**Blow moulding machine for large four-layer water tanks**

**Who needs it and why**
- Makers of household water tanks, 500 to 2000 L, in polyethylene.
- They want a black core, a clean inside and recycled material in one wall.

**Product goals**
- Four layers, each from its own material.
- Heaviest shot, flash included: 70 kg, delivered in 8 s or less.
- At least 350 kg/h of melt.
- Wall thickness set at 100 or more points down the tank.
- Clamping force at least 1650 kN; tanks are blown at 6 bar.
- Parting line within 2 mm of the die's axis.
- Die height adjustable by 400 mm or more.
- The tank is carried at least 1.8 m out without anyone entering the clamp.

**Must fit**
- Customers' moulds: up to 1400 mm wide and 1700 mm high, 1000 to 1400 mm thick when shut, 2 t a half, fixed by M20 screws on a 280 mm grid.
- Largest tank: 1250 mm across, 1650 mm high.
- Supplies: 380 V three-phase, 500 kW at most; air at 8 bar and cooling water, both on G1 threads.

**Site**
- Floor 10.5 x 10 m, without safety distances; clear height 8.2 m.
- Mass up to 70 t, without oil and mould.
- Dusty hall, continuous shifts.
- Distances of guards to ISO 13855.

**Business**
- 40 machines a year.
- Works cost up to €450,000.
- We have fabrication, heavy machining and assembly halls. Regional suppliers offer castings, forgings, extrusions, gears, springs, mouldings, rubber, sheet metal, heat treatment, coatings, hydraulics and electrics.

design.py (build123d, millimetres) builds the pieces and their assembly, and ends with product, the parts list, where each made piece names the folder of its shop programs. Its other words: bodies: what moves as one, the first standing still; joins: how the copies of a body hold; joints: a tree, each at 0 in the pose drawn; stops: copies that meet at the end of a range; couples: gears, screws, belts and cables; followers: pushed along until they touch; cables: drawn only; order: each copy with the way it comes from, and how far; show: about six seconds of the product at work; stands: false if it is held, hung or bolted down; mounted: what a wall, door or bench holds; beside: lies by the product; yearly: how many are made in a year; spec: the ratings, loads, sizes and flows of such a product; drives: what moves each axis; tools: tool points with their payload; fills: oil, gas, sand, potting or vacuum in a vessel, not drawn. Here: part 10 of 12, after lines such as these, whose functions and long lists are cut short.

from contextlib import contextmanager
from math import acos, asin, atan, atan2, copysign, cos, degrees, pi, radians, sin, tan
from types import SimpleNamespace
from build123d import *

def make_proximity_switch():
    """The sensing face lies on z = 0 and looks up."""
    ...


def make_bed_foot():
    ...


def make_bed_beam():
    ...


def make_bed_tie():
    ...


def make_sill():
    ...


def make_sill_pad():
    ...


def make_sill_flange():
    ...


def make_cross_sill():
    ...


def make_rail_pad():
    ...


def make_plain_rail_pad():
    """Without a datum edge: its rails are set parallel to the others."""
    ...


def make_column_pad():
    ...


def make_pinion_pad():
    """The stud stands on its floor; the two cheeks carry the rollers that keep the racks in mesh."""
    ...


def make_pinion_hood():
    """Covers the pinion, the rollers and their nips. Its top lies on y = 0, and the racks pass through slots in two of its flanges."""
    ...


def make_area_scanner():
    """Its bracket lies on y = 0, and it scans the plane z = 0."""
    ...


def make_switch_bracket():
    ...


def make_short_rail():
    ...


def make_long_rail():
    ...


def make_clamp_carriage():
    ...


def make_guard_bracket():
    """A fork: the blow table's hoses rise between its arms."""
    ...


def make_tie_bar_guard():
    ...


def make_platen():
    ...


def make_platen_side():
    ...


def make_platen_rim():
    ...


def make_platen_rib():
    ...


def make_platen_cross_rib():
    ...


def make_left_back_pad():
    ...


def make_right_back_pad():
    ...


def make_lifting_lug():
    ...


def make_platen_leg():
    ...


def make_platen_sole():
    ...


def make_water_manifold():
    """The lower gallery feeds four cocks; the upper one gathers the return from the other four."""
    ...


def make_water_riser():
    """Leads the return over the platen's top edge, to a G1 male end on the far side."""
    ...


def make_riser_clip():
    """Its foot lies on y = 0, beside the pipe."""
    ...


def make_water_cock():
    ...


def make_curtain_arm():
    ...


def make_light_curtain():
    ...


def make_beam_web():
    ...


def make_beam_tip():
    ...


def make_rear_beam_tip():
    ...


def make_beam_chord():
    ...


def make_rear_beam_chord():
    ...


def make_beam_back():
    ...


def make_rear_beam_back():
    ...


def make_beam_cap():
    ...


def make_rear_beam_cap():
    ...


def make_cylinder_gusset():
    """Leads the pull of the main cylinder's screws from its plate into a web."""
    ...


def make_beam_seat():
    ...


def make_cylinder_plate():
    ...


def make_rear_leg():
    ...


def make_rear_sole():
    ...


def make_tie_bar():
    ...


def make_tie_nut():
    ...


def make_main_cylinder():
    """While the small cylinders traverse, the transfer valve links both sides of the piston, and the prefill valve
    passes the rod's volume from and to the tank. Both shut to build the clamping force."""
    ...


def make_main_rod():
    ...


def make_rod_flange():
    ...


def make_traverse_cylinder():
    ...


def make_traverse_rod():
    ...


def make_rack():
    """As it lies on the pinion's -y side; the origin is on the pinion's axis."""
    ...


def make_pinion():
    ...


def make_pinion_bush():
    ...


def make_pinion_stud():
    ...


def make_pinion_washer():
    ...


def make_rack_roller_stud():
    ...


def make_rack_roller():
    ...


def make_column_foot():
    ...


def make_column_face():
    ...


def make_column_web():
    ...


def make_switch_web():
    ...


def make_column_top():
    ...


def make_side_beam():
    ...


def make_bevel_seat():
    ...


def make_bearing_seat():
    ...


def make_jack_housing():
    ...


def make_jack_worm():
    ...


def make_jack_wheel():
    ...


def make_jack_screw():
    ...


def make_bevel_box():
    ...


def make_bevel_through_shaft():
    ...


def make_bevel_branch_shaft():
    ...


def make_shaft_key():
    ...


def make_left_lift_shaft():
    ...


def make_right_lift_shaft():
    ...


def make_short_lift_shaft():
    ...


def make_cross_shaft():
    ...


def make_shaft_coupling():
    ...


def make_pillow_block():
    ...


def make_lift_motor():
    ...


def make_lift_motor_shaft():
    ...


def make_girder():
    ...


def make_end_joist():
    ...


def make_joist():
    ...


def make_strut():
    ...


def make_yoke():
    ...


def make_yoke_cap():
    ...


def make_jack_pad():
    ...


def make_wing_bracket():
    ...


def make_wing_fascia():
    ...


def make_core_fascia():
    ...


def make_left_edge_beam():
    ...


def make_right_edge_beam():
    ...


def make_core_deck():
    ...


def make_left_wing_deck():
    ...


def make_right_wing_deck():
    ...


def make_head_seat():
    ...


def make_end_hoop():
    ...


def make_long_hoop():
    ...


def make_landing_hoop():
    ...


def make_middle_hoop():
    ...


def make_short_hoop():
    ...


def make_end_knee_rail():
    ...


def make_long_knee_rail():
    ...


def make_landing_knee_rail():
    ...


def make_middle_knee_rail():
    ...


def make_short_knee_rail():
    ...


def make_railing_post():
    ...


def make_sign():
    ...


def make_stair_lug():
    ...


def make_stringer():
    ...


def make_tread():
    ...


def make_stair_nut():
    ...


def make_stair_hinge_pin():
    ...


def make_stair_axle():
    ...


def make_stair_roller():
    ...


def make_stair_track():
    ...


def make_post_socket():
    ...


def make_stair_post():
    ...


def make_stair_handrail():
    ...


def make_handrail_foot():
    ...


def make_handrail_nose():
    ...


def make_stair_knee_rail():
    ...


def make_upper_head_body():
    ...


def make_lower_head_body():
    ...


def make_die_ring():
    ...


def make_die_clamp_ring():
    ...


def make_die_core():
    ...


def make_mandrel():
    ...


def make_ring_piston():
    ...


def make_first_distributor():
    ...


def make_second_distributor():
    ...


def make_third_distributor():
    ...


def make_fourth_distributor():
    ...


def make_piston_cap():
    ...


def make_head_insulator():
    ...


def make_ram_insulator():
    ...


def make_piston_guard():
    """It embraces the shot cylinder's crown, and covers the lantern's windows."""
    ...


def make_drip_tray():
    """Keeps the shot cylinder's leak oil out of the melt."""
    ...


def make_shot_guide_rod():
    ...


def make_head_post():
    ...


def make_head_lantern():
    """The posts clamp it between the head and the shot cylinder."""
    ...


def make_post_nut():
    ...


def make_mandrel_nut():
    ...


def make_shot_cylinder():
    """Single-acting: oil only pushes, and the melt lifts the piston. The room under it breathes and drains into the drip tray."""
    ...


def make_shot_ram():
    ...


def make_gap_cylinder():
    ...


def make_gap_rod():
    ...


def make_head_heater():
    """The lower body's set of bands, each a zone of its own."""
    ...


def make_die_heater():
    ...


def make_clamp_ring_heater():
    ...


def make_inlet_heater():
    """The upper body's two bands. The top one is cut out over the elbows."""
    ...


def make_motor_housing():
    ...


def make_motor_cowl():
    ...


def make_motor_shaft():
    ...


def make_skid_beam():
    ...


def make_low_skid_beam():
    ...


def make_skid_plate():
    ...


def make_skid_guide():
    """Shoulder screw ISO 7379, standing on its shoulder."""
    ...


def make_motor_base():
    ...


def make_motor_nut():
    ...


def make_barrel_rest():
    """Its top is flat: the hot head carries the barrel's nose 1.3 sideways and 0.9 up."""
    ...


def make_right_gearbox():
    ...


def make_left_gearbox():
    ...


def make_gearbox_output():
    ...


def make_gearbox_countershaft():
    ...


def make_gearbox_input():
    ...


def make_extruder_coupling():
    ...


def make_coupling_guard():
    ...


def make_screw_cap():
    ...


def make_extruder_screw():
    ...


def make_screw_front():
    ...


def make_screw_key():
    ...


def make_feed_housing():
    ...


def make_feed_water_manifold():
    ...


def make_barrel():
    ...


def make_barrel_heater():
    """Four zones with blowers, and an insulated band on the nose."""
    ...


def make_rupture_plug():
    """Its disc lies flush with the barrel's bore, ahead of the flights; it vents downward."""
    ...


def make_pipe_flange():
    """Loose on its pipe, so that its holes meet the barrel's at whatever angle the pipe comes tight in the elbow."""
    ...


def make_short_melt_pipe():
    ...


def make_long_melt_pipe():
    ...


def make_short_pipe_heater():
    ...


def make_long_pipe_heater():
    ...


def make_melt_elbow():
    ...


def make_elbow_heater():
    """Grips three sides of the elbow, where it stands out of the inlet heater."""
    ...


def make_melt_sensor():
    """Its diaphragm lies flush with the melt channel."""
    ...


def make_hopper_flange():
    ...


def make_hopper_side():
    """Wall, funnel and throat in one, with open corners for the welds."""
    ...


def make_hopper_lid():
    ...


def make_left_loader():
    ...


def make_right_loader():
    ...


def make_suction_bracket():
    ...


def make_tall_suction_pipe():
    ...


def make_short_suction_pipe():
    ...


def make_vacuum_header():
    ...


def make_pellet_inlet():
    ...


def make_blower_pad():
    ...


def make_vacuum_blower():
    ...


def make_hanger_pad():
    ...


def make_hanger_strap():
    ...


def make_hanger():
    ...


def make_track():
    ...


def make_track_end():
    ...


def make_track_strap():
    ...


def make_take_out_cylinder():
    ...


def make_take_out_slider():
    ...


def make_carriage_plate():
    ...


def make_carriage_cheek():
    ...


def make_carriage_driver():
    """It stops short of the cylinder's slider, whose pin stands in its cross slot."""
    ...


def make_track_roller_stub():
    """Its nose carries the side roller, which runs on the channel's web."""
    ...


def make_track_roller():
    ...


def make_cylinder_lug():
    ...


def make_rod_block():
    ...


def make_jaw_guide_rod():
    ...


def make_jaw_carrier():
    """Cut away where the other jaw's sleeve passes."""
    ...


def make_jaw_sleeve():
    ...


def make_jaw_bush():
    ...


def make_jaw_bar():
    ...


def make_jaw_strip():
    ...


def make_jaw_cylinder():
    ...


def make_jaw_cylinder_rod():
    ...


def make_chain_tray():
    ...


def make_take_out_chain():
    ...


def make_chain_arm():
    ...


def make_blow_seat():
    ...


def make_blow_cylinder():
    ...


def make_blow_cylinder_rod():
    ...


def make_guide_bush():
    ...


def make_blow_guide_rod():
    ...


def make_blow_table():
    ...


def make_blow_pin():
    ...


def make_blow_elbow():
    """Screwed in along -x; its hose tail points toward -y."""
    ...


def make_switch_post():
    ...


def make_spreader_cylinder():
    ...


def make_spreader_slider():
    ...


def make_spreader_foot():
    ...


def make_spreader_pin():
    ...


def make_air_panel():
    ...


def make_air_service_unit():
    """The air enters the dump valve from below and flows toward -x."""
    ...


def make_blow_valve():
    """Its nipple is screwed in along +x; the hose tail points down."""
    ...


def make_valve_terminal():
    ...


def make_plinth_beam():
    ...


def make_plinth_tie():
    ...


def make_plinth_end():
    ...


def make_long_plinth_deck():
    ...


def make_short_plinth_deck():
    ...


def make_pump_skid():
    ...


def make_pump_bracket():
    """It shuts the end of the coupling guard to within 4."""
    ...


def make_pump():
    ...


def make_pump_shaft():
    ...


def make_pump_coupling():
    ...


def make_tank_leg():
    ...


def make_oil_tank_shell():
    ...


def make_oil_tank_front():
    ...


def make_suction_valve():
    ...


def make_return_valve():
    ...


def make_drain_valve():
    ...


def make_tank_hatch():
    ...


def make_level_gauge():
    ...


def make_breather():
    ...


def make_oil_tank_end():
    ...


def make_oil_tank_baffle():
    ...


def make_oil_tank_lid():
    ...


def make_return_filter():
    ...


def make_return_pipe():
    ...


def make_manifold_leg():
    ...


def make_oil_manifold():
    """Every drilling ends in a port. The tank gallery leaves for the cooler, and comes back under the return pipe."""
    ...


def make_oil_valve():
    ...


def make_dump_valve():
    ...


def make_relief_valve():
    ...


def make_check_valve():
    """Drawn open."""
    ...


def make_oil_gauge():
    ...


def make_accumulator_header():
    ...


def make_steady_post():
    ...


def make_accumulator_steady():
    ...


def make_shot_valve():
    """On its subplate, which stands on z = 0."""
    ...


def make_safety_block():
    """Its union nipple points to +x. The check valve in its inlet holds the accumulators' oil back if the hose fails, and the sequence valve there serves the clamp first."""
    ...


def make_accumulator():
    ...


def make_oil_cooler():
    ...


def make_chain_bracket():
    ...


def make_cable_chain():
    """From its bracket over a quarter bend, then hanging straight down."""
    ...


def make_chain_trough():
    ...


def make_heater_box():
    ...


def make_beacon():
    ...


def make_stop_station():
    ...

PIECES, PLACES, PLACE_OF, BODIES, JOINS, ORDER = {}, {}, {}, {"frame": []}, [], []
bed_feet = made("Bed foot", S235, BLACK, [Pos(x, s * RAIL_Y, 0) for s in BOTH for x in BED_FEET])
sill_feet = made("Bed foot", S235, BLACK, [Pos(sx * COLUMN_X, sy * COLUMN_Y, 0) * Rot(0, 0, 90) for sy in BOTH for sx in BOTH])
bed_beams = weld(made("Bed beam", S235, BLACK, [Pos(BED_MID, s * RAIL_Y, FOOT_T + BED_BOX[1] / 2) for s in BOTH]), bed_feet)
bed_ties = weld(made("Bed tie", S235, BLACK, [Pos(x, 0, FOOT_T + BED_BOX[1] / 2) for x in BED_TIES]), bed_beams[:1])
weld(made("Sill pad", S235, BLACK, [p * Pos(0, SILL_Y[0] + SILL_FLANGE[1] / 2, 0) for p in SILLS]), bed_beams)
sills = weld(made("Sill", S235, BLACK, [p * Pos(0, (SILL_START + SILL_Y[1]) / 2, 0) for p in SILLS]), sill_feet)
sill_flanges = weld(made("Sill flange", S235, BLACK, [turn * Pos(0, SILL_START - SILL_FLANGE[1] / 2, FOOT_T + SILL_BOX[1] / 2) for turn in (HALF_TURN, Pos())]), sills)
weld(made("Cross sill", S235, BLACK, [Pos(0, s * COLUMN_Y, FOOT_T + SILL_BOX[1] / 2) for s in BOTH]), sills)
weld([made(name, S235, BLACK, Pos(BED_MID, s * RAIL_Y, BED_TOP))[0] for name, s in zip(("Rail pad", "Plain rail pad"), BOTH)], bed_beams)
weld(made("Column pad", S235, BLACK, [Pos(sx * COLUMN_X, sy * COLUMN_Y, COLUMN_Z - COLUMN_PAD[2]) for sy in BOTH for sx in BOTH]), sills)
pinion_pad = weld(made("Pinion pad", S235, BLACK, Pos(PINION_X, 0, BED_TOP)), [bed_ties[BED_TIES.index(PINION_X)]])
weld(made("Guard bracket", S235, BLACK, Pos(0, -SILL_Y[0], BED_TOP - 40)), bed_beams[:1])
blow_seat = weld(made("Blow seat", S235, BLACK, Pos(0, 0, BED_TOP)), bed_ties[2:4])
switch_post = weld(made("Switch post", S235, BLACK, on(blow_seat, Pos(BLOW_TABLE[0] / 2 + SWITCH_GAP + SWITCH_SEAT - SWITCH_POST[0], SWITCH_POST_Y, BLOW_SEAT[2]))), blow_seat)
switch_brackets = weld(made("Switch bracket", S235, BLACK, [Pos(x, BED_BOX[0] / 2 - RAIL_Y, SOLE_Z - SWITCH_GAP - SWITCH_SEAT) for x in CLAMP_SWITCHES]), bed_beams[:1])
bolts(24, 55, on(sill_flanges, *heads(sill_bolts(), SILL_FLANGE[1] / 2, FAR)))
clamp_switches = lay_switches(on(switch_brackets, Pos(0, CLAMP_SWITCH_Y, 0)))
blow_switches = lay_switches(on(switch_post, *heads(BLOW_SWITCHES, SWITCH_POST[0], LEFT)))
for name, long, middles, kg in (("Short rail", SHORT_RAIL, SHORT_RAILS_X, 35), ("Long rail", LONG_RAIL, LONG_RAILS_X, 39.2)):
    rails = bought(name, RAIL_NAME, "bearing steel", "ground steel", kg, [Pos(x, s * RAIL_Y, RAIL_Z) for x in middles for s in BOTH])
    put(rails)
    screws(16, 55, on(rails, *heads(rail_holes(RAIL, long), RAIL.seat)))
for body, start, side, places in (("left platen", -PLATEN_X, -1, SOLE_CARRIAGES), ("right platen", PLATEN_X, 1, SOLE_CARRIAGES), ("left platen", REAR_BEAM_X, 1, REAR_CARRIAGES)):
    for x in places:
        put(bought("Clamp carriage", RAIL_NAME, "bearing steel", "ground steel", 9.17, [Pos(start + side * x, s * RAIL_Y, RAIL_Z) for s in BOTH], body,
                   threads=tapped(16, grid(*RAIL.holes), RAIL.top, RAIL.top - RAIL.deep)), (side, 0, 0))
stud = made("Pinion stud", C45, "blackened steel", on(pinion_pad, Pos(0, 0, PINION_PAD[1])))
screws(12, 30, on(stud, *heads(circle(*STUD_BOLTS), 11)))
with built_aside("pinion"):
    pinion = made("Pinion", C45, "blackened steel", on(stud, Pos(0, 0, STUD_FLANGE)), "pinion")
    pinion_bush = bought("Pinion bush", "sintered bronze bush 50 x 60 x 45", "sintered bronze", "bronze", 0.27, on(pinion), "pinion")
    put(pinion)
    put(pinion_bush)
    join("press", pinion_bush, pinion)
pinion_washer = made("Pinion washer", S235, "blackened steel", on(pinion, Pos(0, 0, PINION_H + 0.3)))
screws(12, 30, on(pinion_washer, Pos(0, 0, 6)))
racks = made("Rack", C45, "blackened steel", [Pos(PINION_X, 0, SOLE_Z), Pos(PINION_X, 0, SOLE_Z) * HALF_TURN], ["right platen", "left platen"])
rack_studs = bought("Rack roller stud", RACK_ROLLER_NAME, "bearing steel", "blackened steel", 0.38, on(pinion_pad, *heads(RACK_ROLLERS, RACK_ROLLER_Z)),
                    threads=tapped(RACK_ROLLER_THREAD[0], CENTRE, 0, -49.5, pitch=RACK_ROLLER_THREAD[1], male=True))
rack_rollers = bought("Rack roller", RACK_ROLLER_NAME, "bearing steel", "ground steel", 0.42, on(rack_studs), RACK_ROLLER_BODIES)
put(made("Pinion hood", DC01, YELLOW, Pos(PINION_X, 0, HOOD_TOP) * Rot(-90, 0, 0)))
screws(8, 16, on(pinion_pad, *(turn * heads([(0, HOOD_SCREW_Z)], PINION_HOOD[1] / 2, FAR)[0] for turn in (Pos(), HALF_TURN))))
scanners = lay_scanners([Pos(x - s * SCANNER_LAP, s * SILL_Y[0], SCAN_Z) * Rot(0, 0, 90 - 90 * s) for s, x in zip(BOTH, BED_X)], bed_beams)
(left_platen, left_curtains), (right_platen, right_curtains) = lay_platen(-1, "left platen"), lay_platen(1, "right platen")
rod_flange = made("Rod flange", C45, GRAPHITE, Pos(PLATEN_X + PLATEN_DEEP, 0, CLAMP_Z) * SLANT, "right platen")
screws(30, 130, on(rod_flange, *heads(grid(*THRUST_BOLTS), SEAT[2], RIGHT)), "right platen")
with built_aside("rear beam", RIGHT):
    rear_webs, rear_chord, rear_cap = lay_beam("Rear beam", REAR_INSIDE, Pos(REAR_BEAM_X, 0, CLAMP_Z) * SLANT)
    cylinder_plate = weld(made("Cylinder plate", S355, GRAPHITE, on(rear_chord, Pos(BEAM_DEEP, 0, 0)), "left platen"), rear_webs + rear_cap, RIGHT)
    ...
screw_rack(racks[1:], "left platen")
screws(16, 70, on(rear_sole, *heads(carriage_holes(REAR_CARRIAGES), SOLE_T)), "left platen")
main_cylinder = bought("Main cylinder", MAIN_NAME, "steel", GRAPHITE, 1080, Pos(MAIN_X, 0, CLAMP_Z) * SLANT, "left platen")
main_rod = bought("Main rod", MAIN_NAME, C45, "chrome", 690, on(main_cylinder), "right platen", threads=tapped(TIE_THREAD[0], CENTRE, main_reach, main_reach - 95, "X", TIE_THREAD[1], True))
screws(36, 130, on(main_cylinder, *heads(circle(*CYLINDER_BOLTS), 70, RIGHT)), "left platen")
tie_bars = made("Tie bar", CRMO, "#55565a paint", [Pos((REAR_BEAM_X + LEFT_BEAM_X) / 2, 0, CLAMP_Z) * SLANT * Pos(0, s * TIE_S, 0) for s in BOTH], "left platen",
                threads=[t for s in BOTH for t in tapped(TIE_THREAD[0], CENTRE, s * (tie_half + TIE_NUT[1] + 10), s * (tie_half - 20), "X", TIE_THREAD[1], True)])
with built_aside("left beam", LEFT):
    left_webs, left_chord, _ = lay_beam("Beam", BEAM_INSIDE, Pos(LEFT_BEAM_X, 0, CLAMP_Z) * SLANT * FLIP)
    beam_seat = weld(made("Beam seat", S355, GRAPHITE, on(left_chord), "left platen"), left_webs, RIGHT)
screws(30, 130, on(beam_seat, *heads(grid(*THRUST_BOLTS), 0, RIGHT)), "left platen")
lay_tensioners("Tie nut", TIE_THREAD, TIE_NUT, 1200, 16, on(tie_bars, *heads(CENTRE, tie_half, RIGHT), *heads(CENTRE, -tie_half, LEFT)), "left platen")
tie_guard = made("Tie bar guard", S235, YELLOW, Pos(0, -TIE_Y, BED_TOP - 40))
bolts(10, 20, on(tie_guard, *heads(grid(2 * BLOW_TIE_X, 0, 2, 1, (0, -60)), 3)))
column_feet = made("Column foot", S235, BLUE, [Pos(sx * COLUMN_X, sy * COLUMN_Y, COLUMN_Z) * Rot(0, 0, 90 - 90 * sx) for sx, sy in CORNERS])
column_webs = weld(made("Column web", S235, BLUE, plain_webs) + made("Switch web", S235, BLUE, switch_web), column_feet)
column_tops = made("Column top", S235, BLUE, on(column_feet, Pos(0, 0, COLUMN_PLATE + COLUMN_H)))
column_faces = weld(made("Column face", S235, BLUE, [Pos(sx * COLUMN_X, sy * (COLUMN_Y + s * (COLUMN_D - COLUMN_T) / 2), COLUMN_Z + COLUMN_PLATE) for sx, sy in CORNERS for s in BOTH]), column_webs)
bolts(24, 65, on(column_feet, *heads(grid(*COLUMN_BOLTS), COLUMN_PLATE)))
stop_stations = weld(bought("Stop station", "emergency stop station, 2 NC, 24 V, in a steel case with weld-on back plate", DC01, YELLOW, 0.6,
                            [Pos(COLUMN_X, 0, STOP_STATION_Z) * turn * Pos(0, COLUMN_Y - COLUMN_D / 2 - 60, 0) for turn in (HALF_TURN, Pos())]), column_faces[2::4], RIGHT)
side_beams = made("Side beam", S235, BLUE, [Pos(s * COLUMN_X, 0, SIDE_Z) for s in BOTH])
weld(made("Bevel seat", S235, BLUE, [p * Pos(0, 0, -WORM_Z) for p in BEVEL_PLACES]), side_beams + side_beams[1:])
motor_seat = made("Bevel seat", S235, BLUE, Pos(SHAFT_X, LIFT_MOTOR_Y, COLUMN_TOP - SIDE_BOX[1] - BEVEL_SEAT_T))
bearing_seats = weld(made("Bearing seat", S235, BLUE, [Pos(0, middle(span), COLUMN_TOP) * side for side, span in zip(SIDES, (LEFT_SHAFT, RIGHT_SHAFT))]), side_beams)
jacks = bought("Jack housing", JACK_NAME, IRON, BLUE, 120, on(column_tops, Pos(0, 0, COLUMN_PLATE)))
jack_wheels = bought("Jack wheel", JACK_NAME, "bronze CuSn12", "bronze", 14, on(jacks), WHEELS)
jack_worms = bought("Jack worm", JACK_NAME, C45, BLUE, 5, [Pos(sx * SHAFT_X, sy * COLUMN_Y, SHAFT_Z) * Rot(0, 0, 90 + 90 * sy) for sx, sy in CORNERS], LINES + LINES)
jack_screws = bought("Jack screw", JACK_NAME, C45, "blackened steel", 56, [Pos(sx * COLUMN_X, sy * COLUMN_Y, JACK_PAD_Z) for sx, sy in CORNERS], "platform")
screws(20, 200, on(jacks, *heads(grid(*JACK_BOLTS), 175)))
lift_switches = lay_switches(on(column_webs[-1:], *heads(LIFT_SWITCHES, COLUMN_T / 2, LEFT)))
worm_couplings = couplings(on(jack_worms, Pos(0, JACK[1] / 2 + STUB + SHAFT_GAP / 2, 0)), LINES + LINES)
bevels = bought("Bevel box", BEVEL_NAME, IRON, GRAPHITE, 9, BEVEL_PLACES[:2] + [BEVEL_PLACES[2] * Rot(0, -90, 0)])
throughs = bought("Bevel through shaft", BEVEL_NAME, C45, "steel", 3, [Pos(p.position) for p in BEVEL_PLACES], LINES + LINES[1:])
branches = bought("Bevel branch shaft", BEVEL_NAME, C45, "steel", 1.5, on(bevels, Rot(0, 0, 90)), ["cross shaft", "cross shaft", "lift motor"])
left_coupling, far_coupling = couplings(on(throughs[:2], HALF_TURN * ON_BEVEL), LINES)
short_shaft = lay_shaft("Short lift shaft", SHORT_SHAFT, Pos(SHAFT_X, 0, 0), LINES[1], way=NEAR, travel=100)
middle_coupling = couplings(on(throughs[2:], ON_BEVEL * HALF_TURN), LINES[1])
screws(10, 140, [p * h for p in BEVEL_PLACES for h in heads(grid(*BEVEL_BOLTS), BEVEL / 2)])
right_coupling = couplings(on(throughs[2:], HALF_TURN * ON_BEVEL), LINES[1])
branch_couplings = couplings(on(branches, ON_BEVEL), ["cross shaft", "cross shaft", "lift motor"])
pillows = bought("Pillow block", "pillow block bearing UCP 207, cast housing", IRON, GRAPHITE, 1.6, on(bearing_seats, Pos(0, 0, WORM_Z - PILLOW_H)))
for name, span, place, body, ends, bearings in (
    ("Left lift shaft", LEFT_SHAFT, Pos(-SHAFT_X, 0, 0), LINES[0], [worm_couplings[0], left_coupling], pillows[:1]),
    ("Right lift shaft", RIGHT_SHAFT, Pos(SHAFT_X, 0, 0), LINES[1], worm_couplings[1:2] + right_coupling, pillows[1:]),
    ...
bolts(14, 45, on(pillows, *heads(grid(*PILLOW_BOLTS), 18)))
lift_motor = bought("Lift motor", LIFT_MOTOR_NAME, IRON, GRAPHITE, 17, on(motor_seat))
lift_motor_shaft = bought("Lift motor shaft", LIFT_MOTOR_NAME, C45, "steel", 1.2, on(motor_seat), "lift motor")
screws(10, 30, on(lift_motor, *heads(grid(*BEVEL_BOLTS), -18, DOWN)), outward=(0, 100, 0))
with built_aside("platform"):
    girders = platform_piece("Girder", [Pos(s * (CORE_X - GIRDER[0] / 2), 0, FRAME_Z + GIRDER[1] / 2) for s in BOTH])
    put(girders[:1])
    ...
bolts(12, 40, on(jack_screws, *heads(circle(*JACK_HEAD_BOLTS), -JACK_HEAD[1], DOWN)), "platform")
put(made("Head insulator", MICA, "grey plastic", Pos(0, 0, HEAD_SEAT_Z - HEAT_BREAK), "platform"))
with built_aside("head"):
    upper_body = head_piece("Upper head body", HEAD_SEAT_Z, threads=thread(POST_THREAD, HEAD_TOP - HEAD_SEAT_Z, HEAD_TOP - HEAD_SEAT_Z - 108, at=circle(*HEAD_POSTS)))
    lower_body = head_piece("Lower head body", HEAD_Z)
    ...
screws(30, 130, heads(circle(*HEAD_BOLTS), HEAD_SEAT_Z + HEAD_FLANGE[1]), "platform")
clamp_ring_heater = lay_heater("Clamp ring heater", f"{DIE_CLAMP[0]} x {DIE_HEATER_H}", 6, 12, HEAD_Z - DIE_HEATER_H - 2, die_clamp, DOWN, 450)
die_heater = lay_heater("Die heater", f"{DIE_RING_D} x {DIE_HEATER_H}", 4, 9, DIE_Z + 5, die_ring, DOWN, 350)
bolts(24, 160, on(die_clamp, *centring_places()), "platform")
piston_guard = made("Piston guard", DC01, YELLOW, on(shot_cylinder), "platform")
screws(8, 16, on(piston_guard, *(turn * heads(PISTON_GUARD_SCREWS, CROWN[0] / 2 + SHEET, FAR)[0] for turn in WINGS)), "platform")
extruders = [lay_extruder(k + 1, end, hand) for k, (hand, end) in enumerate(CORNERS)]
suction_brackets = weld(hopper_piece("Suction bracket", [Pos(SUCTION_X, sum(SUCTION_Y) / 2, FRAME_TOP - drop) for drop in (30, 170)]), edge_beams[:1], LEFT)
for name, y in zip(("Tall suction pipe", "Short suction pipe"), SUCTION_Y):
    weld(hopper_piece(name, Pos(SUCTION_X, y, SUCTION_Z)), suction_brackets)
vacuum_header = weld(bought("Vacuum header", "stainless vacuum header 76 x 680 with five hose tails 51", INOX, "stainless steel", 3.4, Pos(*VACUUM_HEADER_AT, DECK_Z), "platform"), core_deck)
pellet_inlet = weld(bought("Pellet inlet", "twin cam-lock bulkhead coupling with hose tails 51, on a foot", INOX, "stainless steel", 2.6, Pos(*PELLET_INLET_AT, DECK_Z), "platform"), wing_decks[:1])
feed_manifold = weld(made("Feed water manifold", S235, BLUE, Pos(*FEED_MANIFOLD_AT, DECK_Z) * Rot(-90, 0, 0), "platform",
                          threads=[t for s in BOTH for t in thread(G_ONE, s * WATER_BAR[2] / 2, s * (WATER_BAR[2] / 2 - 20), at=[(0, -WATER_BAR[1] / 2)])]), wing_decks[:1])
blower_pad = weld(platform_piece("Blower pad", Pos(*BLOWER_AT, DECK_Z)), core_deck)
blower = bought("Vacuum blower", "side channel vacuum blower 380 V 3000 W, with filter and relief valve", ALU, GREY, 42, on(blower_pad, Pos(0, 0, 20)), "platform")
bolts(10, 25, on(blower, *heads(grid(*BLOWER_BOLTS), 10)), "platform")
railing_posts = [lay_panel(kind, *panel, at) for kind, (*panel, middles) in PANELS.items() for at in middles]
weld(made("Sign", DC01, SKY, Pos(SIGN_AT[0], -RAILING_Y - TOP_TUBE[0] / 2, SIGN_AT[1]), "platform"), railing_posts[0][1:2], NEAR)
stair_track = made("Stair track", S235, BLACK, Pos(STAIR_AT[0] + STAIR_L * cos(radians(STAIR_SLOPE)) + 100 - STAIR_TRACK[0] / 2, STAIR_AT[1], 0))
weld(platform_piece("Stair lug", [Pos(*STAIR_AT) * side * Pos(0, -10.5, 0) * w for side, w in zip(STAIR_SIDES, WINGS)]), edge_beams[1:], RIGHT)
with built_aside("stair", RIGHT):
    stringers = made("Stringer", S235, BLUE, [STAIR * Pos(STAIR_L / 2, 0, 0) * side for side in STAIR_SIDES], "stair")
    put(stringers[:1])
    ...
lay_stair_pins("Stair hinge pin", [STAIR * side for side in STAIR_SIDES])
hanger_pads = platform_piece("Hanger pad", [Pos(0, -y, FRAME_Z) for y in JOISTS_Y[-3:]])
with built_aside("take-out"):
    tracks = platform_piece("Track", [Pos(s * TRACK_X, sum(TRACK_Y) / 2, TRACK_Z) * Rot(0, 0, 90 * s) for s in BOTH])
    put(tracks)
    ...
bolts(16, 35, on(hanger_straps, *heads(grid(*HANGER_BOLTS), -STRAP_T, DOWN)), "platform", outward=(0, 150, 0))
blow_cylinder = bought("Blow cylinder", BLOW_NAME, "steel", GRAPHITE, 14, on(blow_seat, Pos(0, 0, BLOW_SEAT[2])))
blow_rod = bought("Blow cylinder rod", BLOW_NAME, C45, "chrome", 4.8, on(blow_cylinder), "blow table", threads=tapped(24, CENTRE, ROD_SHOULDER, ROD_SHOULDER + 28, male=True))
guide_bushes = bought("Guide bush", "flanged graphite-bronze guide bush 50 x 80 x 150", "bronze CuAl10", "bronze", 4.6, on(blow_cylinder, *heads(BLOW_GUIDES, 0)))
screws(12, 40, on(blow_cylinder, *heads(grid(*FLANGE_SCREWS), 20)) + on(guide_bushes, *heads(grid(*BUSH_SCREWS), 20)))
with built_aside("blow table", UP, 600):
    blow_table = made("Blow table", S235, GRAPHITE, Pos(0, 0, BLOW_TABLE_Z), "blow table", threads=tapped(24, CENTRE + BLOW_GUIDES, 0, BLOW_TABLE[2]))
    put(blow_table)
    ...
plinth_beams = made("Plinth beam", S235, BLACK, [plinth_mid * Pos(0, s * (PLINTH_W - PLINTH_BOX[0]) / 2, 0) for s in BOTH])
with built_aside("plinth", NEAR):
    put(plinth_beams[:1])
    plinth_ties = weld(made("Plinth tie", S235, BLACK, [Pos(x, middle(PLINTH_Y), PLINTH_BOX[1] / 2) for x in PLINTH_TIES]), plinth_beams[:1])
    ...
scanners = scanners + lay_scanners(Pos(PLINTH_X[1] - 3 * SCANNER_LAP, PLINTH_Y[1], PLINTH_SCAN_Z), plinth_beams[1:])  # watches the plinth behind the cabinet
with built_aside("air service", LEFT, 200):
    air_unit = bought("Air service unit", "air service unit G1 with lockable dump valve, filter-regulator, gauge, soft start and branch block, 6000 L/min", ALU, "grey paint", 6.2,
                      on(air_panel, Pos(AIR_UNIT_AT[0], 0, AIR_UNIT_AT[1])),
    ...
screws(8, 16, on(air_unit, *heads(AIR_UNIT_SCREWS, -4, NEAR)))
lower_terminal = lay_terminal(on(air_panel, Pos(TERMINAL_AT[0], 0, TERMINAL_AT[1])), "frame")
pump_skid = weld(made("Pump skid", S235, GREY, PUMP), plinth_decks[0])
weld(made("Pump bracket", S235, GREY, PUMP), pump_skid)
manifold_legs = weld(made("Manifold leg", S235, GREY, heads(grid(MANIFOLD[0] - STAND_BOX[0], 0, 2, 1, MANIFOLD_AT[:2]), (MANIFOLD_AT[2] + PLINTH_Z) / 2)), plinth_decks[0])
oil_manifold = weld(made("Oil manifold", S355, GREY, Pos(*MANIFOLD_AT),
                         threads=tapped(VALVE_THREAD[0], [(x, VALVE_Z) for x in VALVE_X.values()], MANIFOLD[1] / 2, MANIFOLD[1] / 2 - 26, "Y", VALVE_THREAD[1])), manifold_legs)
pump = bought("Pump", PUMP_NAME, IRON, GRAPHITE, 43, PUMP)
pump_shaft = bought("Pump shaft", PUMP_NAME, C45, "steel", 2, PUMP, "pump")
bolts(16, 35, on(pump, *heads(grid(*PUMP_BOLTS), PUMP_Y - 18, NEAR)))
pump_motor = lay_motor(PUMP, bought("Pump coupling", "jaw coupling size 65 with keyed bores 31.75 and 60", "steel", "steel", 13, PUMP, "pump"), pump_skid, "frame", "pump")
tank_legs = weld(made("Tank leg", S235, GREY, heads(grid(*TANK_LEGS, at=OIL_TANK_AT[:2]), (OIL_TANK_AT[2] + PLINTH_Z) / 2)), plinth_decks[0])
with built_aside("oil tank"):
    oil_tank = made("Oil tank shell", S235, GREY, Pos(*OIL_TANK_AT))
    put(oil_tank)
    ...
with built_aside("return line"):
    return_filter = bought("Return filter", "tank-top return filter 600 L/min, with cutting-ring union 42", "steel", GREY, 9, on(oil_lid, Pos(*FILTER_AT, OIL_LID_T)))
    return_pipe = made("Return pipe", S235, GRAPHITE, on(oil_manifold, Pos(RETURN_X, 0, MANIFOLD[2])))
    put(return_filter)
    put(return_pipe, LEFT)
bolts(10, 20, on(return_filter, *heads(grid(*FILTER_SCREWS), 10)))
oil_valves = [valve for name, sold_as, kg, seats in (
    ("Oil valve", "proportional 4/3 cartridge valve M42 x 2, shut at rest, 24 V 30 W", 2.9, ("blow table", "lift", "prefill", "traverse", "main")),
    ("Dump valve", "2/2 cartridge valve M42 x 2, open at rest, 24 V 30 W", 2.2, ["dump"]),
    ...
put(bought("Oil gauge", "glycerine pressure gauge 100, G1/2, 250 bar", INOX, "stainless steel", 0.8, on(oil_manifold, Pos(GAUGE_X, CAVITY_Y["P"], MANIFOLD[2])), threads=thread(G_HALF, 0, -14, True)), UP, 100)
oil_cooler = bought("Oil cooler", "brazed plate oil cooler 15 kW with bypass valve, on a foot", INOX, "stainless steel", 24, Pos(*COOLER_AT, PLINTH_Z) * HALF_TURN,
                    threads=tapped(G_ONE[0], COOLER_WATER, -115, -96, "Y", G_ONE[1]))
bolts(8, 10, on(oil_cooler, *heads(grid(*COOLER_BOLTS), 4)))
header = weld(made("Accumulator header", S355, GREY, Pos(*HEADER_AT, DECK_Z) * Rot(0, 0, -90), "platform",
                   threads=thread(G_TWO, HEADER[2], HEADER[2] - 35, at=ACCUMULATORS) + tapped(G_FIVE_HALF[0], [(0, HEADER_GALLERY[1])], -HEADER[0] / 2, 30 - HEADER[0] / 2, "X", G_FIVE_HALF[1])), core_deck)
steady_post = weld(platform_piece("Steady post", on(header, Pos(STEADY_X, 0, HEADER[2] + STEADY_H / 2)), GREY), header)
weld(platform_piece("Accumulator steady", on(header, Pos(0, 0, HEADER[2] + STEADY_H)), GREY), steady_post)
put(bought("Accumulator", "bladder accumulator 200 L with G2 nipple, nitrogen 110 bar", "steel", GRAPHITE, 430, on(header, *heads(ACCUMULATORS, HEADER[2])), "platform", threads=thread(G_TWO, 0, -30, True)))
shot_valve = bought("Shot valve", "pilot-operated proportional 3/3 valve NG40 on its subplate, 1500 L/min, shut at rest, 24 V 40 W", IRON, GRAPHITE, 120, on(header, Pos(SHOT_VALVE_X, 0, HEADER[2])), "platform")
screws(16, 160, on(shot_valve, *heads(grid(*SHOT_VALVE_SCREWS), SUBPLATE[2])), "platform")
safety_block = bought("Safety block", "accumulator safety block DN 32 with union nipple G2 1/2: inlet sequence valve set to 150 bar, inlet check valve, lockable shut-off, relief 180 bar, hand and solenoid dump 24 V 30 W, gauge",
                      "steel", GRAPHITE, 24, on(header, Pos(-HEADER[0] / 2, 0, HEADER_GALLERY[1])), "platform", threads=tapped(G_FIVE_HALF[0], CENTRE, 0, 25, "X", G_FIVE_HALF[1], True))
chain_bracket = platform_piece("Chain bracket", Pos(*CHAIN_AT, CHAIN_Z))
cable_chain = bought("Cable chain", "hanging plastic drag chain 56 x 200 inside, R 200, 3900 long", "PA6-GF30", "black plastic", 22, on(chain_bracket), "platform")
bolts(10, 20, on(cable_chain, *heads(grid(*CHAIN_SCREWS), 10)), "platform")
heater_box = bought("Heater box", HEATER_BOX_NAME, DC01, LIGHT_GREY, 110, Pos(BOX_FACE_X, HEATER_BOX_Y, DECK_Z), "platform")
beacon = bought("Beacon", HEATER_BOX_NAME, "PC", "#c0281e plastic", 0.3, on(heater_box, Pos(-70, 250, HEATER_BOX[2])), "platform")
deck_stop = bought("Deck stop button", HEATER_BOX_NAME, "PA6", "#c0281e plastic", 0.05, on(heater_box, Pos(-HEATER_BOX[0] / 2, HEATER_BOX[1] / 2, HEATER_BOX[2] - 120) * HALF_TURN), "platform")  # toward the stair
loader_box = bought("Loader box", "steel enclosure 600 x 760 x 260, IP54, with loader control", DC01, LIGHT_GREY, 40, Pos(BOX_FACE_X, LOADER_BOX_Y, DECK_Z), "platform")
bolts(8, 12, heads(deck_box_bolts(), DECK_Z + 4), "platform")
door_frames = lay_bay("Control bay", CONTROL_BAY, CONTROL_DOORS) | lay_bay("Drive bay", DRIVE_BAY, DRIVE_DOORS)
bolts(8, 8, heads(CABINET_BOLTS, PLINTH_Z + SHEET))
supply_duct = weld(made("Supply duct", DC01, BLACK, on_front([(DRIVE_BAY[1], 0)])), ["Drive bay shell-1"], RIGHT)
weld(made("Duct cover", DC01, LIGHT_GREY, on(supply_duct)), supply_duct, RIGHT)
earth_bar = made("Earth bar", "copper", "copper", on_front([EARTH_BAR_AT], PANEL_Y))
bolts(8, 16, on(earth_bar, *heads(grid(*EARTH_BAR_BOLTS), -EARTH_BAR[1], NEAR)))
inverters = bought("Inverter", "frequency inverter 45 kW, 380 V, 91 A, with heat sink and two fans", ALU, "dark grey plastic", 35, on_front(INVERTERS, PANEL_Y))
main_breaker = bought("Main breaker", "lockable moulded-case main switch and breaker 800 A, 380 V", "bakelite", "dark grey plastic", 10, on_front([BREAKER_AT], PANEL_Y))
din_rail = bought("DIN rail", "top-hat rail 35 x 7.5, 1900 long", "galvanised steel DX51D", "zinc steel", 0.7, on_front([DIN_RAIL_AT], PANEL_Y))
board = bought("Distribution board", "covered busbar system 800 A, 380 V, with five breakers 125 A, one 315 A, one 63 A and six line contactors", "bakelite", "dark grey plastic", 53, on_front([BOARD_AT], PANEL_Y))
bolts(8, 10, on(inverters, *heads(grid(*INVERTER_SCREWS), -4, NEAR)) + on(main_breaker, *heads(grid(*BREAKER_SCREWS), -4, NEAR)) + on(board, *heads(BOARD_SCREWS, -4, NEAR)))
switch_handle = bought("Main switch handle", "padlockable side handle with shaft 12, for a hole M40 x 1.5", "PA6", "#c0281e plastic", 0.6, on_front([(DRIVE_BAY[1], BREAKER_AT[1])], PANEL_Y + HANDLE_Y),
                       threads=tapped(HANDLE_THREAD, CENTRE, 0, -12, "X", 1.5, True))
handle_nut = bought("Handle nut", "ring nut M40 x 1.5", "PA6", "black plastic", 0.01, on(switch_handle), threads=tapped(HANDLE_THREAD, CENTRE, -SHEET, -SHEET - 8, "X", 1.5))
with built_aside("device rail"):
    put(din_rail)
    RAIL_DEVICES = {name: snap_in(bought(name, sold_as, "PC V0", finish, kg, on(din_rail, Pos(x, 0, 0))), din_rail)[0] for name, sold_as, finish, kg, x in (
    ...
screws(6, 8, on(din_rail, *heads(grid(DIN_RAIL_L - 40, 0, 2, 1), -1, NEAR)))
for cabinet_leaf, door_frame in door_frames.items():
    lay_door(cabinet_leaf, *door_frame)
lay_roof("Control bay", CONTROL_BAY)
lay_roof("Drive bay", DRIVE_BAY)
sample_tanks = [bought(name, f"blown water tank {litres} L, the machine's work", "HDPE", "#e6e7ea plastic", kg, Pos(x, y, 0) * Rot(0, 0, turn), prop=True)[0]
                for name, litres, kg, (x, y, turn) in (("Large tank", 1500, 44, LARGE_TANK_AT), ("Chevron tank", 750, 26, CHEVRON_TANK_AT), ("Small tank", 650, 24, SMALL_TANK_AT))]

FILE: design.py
def placed(piece, name):
    return [place * piece for place in PLACES[name]]


if __name__ == "__main__":
    assembly = Compound(children=[
        *placed(make_bed_foot(), "Bed foot"),  # Bed foot
        *placed(make_bed_beam(), "Bed beam"),  # Bed beam
        *placed(make_bed_tie(), "Bed tie"),  # Bed tie
        *placed(make_sill_pad(), "Sill pad"),  # Sill pad
        *placed(make_sill(), "Sill"),  # Sill
        *placed(make_sill_flange(), "Sill flange"),  # Sill flange
        *placed(make_cross_sill(), "Cross sill"),  # Cross sill
        *placed(make_rail_pad(), "Rail pad"),  # Rail pad
        *placed(make_plain_rail_pad(), "Plain rail pad"),  # Plain rail pad
        *placed(make_column_pad(), "Column pad"),  # Column pad
        *placed(make_pinion_pad(), "Pinion pad"),  # Pinion pad
        *placed(make_guard_bracket(), "Guard bracket"),  # Guard bracket
        *placed(make_blow_seat(), "Blow seat"),  # Blow seat
        *placed(make_switch_post(), "Switch post"),  # Switch post
        *placed(make_switch_bracket(), "Switch bracket"),  # Switch bracket
        *placed(make_proximity_switch(), "Proximity switch"),  # Proximity switch
        *placed(make_short_rail(), "Short rail"),  # Short rail
        *placed(make_long_rail(), "Long rail"),  # Long rail
        *placed(make_clamp_carriage(), "Clamp carriage"),  # Clamp carriage
        *placed(make_pinion_stud(), "Pinion stud"),  # Pinion stud
        *placed(make_pinion(), "Pinion"),  # Pinion
        *placed(make_pinion_bush(), "Pinion bush"),  # Pinion bush
        *placed(make_pinion_washer(), "Pinion washer"),  # Pinion washer
        *placed(make_rack(), "Rack"),  # Rack
        *placed(make_rack_roller_stud(), "Rack roller stud"),  # Rack roller stud
        *placed(make_rack_roller(), "Rack roller"),  # Rack roller
        *placed(make_pinion_hood(), "Pinion hood"),  # Pinion hood
        *placed(make_area_scanner(), "Area scanner"),  # Area scanner
        *placed(make_platen(), "Platen"),  # Platen
        *placed(make_platen_rib(), "Platen rib"),  # Platen rib
        *placed(make_platen_cross_rib(), "Platen cross rib"),  # Platen cross rib
        *placed(make_platen_rim(), "Platen rim"),  # Platen rim
        *placed(make_platen_side(), "Platen side"),  # Platen side
        *placed(make_left_back_pad(), "Left back pad"),  # Left back pad
        *placed(make_lifting_lug(), "Lifting lug"),  # Lifting lug
        *placed(make_platen_leg(), "Platen leg"),  # Platen leg
        *placed(make_platen_sole(), "Platen sole"),  # Platen sole
        *placed(make_curtain_arm(), "Curtain arm"),  # Curtain arm
        *placed(make_light_curtain(), "Light curtain"),  # Light curtain
        *placed(make_water_manifold(), "Water manifold"),  # Water manifold
        *placed(make_water_riser(), "Water riser"),  # Water riser
        *placed(make_riser_clip(), "Riser clip"),  # Riser clip
        *placed(make_water_cock(), "Water cock"),  # Water cock
        *placed(make_right_back_pad(), "Right back pad"),  # Right back pad
        *placed(make_rod_flange(), "Rod flange"),  # Rod flange
        *placed(make_beam_web(), "Beam web"),  # Beam web
        *placed(make_rear_beam_chord(), "Rear beam chord"),  # Rear beam chord
        *placed(make_rear_beam_tip(), "Rear beam tip"),  # Rear beam tip
        *placed(make_rear_beam_cap(), "Rear beam cap"),  # Rear beam cap
        *placed(make_rear_beam_back(), "Rear beam back"),  # Rear beam back
        *placed(make_cylinder_plate(), "Cylinder plate"),  # Cylinder plate
        *placed(make_cylinder_gusset(), "Cylinder gusset"),  # Cylinder gusset
        *placed(make_rear_leg(), "Rear leg"),  # Rear leg
        *placed(make_rear_sole(), "Rear sole"),  # Rear sole
        *placed(make_traverse_cylinder(), "Traverse cylinder"),  # Traverse cylinder
        *placed(make_traverse_rod(), "Traverse rod"),  # Traverse rod
        *placed(make_main_cylinder(), "Main cylinder"),  # Main cylinder
        *placed(make_main_rod(), "Main rod"),  # Main rod
        *placed(make_tie_bar(), "Tie bar"),  # Tie bar
        *placed(make_beam_chord(), "Beam chord"),  # Beam chord
        *placed(make_beam_tip(), "Beam tip"),  # Beam tip
        *placed(make_beam_cap(), "Beam cap"),  # Beam cap
        *placed(make_beam_back(), "Beam back"),  # Beam back
        *placed(make_beam_seat(), "Beam seat"),  # Beam seat
        *placed(make_tie_nut(), "Tie nut"),  # Tie nut
        *placed(make_tie_bar_guard(), "Tie bar guard"),  # Tie bar guard
        *placed(make_column_foot(), "Column foot"),  # Column foot
        *placed(make_column_web(), "Column web"),  # Column web
        *placed(make_switch_web(), "Switch web"),  # Switch web
        *placed(make_column_top(), "Column top"),  # Column top
        *placed(make_column_face(), "Column face"),  # Column face
        *placed(make_stop_station(), "Stop station"),  # Stop station
        *placed(make_side_beam(), "Side beam"),  # Side beam
        *placed(make_bevel_seat(), "Bevel seat"),  # Bevel seat
        *placed(make_bearing_seat(), "Bearing seat"),  # Bearing seat
        *placed(make_jack_housing(), "Jack housing"),  # Jack housing
        *placed(make_jack_wheel(), "Jack wheel"),  # Jack wheel
        *placed(make_jack_worm(), "Jack worm"),  # Jack worm
        *placed(make_jack_screw(), "Jack screw"),  # Jack screw
        *placed(make_shaft_coupling(), "Shaft coupling"),  # Shaft coupling
        *placed(make_bevel_box(), "Bevel box"),  # Bevel box
        *placed(make_bevel_through_shaft(), "Bevel through shaft"),  # Bevel through shaft
        *placed(make_bevel_branch_shaft(), "Bevel branch shaft"),  # Bevel branch shaft
        *placed(make_short_lift_shaft(), "Short lift shaft"),  # Short lift shaft
        *placed(make_shaft_key(), "Shaft key"),  # Shaft key
        *placed(make_pillow_block(), "Pillow block"),  # Pillow block
        *placed(make_left_lift_shaft(), "Left lift shaft"),  # Left lift shaft
        *placed(make_right_lift_shaft(), "Right lift shaft"),  # Right lift shaft
        *placed(make_cross_shaft(), "Cross shaft"),  # Cross shaft
        *placed(make_lift_motor(), "Lift motor"),  # Lift motor
        *placed(make_lift_motor_shaft(), "Lift motor shaft"),  # Lift motor shaft
        *placed(make_girder(), "Girder"),  # Girder
        *placed(make_end_joist(), "End joist"),  # End joist
        *placed(make_joist(), "Joist"),  # Joist
        *placed(make_strut(), "Strut"),  # Strut
        *placed(make_wing_bracket(), "Wing bracket"),  # Wing bracket
        *placed(make_left_edge_beam(), "Left edge beam"),  # Left edge beam
        *placed(make_right_edge_beam(), "Right edge beam"),  # Right edge beam
        *placed(make_core_fascia(), "Core fascia"),  # Core fascia
        *placed(make_wing_fascia(), "Wing fascia"),  # Wing fascia
        *placed(make_core_deck(), "Core deck"),  # Core deck
        *placed(make_left_wing_deck(), "Left wing deck"),  # Left wing deck
        *placed(make_right_wing_deck(), "Right wing deck"),  # Right wing deck
        *placed(make_head_seat(), "Head seat"),  # Head seat
        *placed(make_yoke(), "Yoke"),  # Yoke
        *placed(make_yoke_cap(), "Yoke cap"),  # Yoke cap
        *placed(make_jack_pad(), "Jack pad"),  # Jack pad
        *placed(make_head_insulator(), "Head insulator"),  # Head insulator
        *placed(make_upper_head_body(), "Upper head body"),  # Upper head body
        *placed(make_lower_head_body(), "Lower head body"),  # Lower head body
        *placed(make_head_heater(), "Head heater"),  # Head heater
        *placed(make_inlet_heater(), "Inlet heater"),  # Inlet heater
        *placed(make_piston_cap(), "Piston cap"),  # Piston cap
        *placed(make_fourth_distributor(), "Fourth distributor"),  # Fourth distributor
        *placed(make_third_distributor(), "Third distributor"),  # Third distributor
        *placed(make_second_distributor(), "Second distributor"),  # Second distributor
        *placed(make_first_distributor(), "First distributor"),  # First distributor
        *placed(make_ring_piston(), "Ring piston"),  # Ring piston
        *placed(make_shot_guide_rod(), "Shot guide rod"),  # Shot guide rod
        *placed(make_head_lantern(), "Head lantern"),  # Head lantern
        *placed(make_ram_insulator(), "Ram insulator"),  # Ram insulator
        *placed(make_drip_tray(), "Drip tray"),  # Drip tray
        *placed(make_head_post(), "Head post"),  # Head post
        *placed(make_shot_cylinder(), "Shot cylinder"),  # Shot cylinder
        *placed(make_shot_ram(), "Shot ram"),  # Shot ram
        *placed(make_post_nut(), "Post nut"),  # Post nut
        *placed(make_mandrel(), "Mandrel"),  # Mandrel
        *placed(make_gap_cylinder(), "Gap cylinder"),  # Gap cylinder
        *placed(make_gap_rod(), "Gap rod"),  # Gap rod
        *placed(make_mandrel_nut(), "Mandrel nut"),  # Mandrel nut
        *placed(make_die_ring(), "Die ring"),  # Die ring
        *placed(make_die_clamp_ring(), "Die clamp ring"),  # Die clamp ring
        *placed(make_die_core(), "Die core"),  # Die core
        *placed(make_clamp_ring_heater(), "Clamp ring heater"),  # Clamp ring heater
        *placed(make_die_heater(), "Die heater"),  # Die heater
        *placed(make_piston_guard(), "Piston guard"),  # Piston guard
        *placed(make_skid_beam(), "Skid beam"),  # Skid beam
        *placed(make_barrel_rest(), "Barrel rest"),  # Barrel rest
        *placed(make_skid_plate(), "Skid plate"),  # Skid plate
        *placed(make_skid_guide(), "Skid guide"),  # Skid guide
        *placed(make_melt_elbow(), "Melt elbow"),  # Melt elbow
        *placed(make_short_melt_pipe(), "Short melt pipe"),  # Short melt pipe
        *placed(make_pipe_flange(), "Pipe flange"),  # Pipe flange
        *placed(make_short_pipe_heater(), "Short pipe heater"),  # Short pipe heater
        *placed(make_elbow_heater(), "Elbow heater"),  # Elbow heater
        *placed(make_melt_sensor(), "Melt sensor"),  # Melt sensor
        *placed(make_left_gearbox(), "Left gearbox"),  # Left gearbox
        *placed(make_gearbox_output(), "Gearbox output"),  # Gearbox output
        *placed(make_gearbox_countershaft(), "Gearbox countershaft"),  # Gearbox countershaft
        *placed(make_gearbox_input(), "Gearbox input"),  # Gearbox input
        *placed(make_extruder_screw(), "Extruder screw"),  # Extruder screw
        *placed(make_screw_front(), "Screw front"),  # Screw front
        *placed(make_screw_key(), "Screw key"),  # Screw key
        *placed(make_screw_cap(), "Screw cap"),  # Screw cap
        *placed(make_feed_housing(), "Feed housing"),  # Feed housing
        *placed(make_barrel(), "Barrel"),  # Barrel
        *placed(make_barrel_heater(), "Barrel heater"),  # Barrel heater
        *placed(make_rupture_plug(), "Rupture plug"),  # Rupture plug
        *placed(make_extruder_coupling(), "Extruder coupling"),  # Extruder coupling
        *placed(make_motor_housing(), "Motor housing"),  # Motor housing
        *placed(make_motor_cowl(), "Motor cowl"),  # Motor cowl
        *placed(make_motor_shaft(), "Motor shaft"),  # Motor shaft
        *placed(make_motor_base(), "Motor base"),  # Motor base
        *placed(make_motor_nut(), "Motor nut"),  # Motor nut
        *placed(make_coupling_guard(), "Coupling guard"),  # Coupling guard
        *placed(make_hopper_flange(), "Hopper flange"),  # Hopper flange
        *placed(make_hopper_side(), "Hopper side"),  # Hopper side
        *placed(make_hopper_lid(), "Hopper lid"),  # Hopper lid
        *placed(make_left_loader(), "Left loader"),  # Left loader
        *placed(make_right_gearbox(), "Right gearbox"),  # Right gearbox
        *placed(make_right_loader(), "Right loader"),  # Right loader
        *placed(make_low_skid_beam(), "Low skid beam"),  # Low skid beam
        *placed(make_long_melt_pipe(), "Long melt pipe"),  # Long melt pipe
        *placed(make_long_pipe_heater(), "Long pipe heater"),  # Long pipe heater
        *placed(make_suction_bracket(), "Suction bracket"),  # Suction bracket
        *placed(make_tall_suction_pipe(), "Tall suction pipe"),  # Tall suction pipe
        *placed(make_short_suction_pipe(), "Short suction pipe"),  # Short suction pipe
        *placed(make_vacuum_header(), "Vacuum header"),  # Vacuum header
        *placed(make_pellet_inlet(), "Pellet inlet"),  # Pellet inlet
        *placed(make_feed_water_manifold(), "Feed water manifold"),  # Feed water manifold
        *placed(make_blower_pad(), "Blower pad"),  # Blower pad
        *placed(make_vacuum_blower(), "Vacuum blower"),  # Vacuum blower
        *placed(make_end_knee_rail(), "End knee rail"),  # End knee rail
        *placed(make_railing_post(), "Railing post"),  # Railing post
        *placed(make_end_hoop(), "End hoop"),  # End hoop
        *placed(make_long_knee_rail(), "Long knee rail"),  # Long knee rail
        *placed(make_long_hoop(), "Long hoop"),  # Long hoop
        *placed(make_middle_knee_rail(), "Middle knee rail"),  # Middle knee rail
        *placed(make_middle_hoop(), "Middle hoop"),  # Middle hoop
        *placed(make_landing_knee_rail(), "Landing knee rail"),  # Landing knee rail
        *placed(make_landing_hoop(), "Landing hoop"),  # Landing hoop
        *placed(make_short_knee_rail(), "Short knee rail"),  # Short knee rail
        *placed(make_short_hoop(), "Short hoop"),  # Short hoop
        *placed(make_sign(), "Sign"),  # Sign
        *placed(make_stair_track(), "Stair track"),  # Stair track
        *placed(make_stair_lug(), "Stair lug"),  # Stair lug
        *placed(make_stringer(), "Stringer"),  # Stringer
        *placed(make_tread(), "Tread"),  # Tread
        *placed(make_post_socket(), "Post socket"),  # Post socket
        *placed(make_stair_knee_rail(), "Stair knee rail"),  # Stair knee rail
        *placed(make_stair_post(), "Stair post"),  # Stair post
        *placed(make_stair_handrail(), "Stair handrail"),  # Stair handrail
        *placed(make_handrail_foot(), "Handrail foot"),  # Handrail foot
        *placed(make_handrail_nose(), "Handrail nose"),  # Handrail nose
        *placed(make_stair_roller(), "Stair roller"),  # Stair roller
        *placed(make_stair_axle(), "Stair axle"),  # Stair axle
        *placed(make_stair_nut(), "Stair nut"),  # Stair nut
        *placed(make_stair_hinge_pin(), "Stair hinge pin"),  # Stair hinge pin
        *placed(make_hanger_pad(), "Hanger pad"),  # Hanger pad
        *placed(make_track(), "Track"),  # Track
        *placed(make_track_strap(), "Track strap"),  # Track strap
        *placed(make_track_end(), "Track end"),  # Track end
        *placed(make_hanger(), "Hanger"),  # Hanger
        *placed(make_hanger_strap(), "Hanger strap"),  # Hanger strap
        *placed(make_valve_terminal(), "Valve terminal"),  # Valve terminal
        *placed(make_chain_tray(), "Chain tray"),  # Chain tray
        *placed(make_take_out_chain(), "Take out chain"),  # Take out chain
        *placed(make_take_out_cylinder(), "Take out cylinder"),  # Take out cylinder
        *placed(make_take_out_slider(), "Take out slider"),  # Take out slider
        *placed(make_carriage_plate(), "Carriage plate"),  # Carriage plate
        *placed(make_carriage_cheek(), "Carriage cheek"),  # Carriage cheek
        *placed(make_carriage_driver(), "Carriage driver"),  # Carriage driver
        *placed(make_cylinder_lug(), "Cylinder lug"),  # Cylinder lug
        *placed(make_track_roller_stub(), "Track roller stub"),  # Track roller stub
        *placed(make_track_roller(), "Track roller"),  # Track roller
        *placed(make_chain_arm(), "Chain arm"),  # Chain arm
        *placed(make_jaw_guide_rod(), "Jaw guide rod"),  # Jaw guide rod
        *placed(make_jaw_carrier(), "Jaw carrier"),  # Jaw carrier
        *placed(make_jaw_bar(), "Jaw bar"),  # Jaw bar
        *placed(make_jaw_strip(), "Jaw strip"),  # Jaw strip
        *placed(make_jaw_sleeve(), "Jaw sleeve"),  # Jaw sleeve
        *placed(make_jaw_bush(), "Jaw bush"),  # Jaw bush
        *placed(make_rod_block(), "Rod block"),  # Rod block
        *placed(make_jaw_cylinder(), "Jaw cylinder"),  # Jaw cylinder
        *placed(make_jaw_cylinder_rod(), "Jaw cylinder rod"),  # Jaw cylinder rod
        *placed(make_blow_cylinder(), "Blow cylinder"),  # Blow cylinder
        *placed(make_blow_cylinder_rod(), "Blow cylinder rod"),  # Blow cylinder rod
        *placed(make_guide_bush(), "Guide bush"),  # Guide bush
        *placed(make_blow_table(), "Blow table"),  # Blow table
        *placed(make_blow_guide_rod(), "Blow guide rod"),  # Blow guide rod
        *placed(make_blow_pin(), "Blow pin"),  # Blow pin
        *placed(make_blow_elbow(), "Blow elbow"),  # Blow elbow
        *placed(make_spreader_cylinder(), "Spreader cylinder"),  # Spreader cylinder
        *placed(make_spreader_slider(), "Spreader slider"),  # Spreader slider
        *placed(make_spreader_foot(), "Spreader foot"),  # Spreader foot
        *placed(make_spreader_pin(), "Spreader pin"),  # Spreader pin
        *placed(make_plinth_beam(), "Plinth beam"),  # Plinth beam
        *placed(make_plinth_tie(), "Plinth tie"),  # Plinth tie
        *placed(make_plinth_end(), "Plinth end"),  # Plinth end
        *placed(make_long_plinth_deck(), "Long plinth deck"),  # Long plinth deck
        *placed(make_short_plinth_deck(), "Short plinth deck"),  # Short plinth deck
        *placed(make_chain_trough(), "Chain trough"),  # Chain trough
        *placed(make_air_panel(), "Air panel"),  # Air panel
        *placed(make_air_service_unit(), "Air service unit"),  # Air service unit
        *placed(make_blow_valve(), "Blow valve"),  # Blow valve
        *placed(make_pump_skid(), "Pump skid"),  # Pump skid
        *placed(make_pump_bracket(), "Pump bracket"),  # Pump bracket
        *placed(make_manifold_leg(), "Manifold leg"),  # Manifold leg
        *placed(make_oil_manifold(), "Oil manifold"),  # Oil manifold
        *placed(make_pump(), "Pump"),  # Pump
        *placed(make_pump_shaft(), "Pump shaft"),  # Pump shaft
        *placed(make_pump_coupling(), "Pump coupling"),  # Pump coupling
        *placed(make_tank_leg(), "Tank leg"),  # Tank leg
        *placed(make_oil_tank_shell(), "Oil tank shell"),  # Oil tank shell
        *placed(make_oil_tank_front(), "Oil tank front"),  # Oil tank front
        *placed(make_oil_tank_end(), "Oil tank end"),  # Oil tank end
        *placed(make_oil_tank_baffle(), "Oil tank baffle"),  # Oil tank baffle
        *placed(make_oil_tank_lid(), "Oil tank lid"),  # Oil tank lid
        *placed(make_suction_valve(), "Suction valve"),  # Suction valve
        *placed(make_return_valve(), "Return valve"),  # Return valve
        *placed(make_drain_valve(), "Drain valve"),  # Drain valve
        *placed(make_tank_hatch(), "Tank hatch"),  # Tank hatch
        *placed(make_level_gauge(), "Level gauge"),  # Level gauge
        *placed(make_breather(), "Breather"),  # Breather
        *placed(make_return_filter(), "Return filter"),  # Return filter
        *placed(make_return_pipe(), "Return pipe"),  # Return pipe
        *placed(make_oil_valve(), "Oil valve"),  # Oil valve
        *placed(make_dump_valve(), "Dump valve"),  # Dump valve
        *placed(make_relief_valve(), "Relief valve"),  # Relief valve
        *placed(make_check_valve(), "Check valve"),  # Check valve
        *placed(make_oil_gauge(), "Oil gauge"),  # Oil gauge
        *placed(make_oil_cooler(), "Oil cooler"),  # Oil cooler
        *placed(make_accumulator_header(), "Accumulator header"),  # Accumulator header
        *placed(make_steady_post(), "Steady post"),  # Steady post
        *placed(make_accumulator_steady(), "Accumulator steady"),  # Accumulator steady
        *placed(make_accumulator(), "Accumulator"),  # Accumulator
        *placed(make_shot_valve(), "Shot valve"),  # Shot valve
        *placed(make_safety_block(), "Safety block"),  # Safety block
        *placed(make_chain_bracket(), "Chain bracket"),  # Chain bracket
        *placed(make_cable_chain(), "Cable chain"),  # Cable chain
        *placed(make_heater_box(), "Heater box"),  # Heater box
        *placed(make_beacon(), "Beacon"),  # Beacon
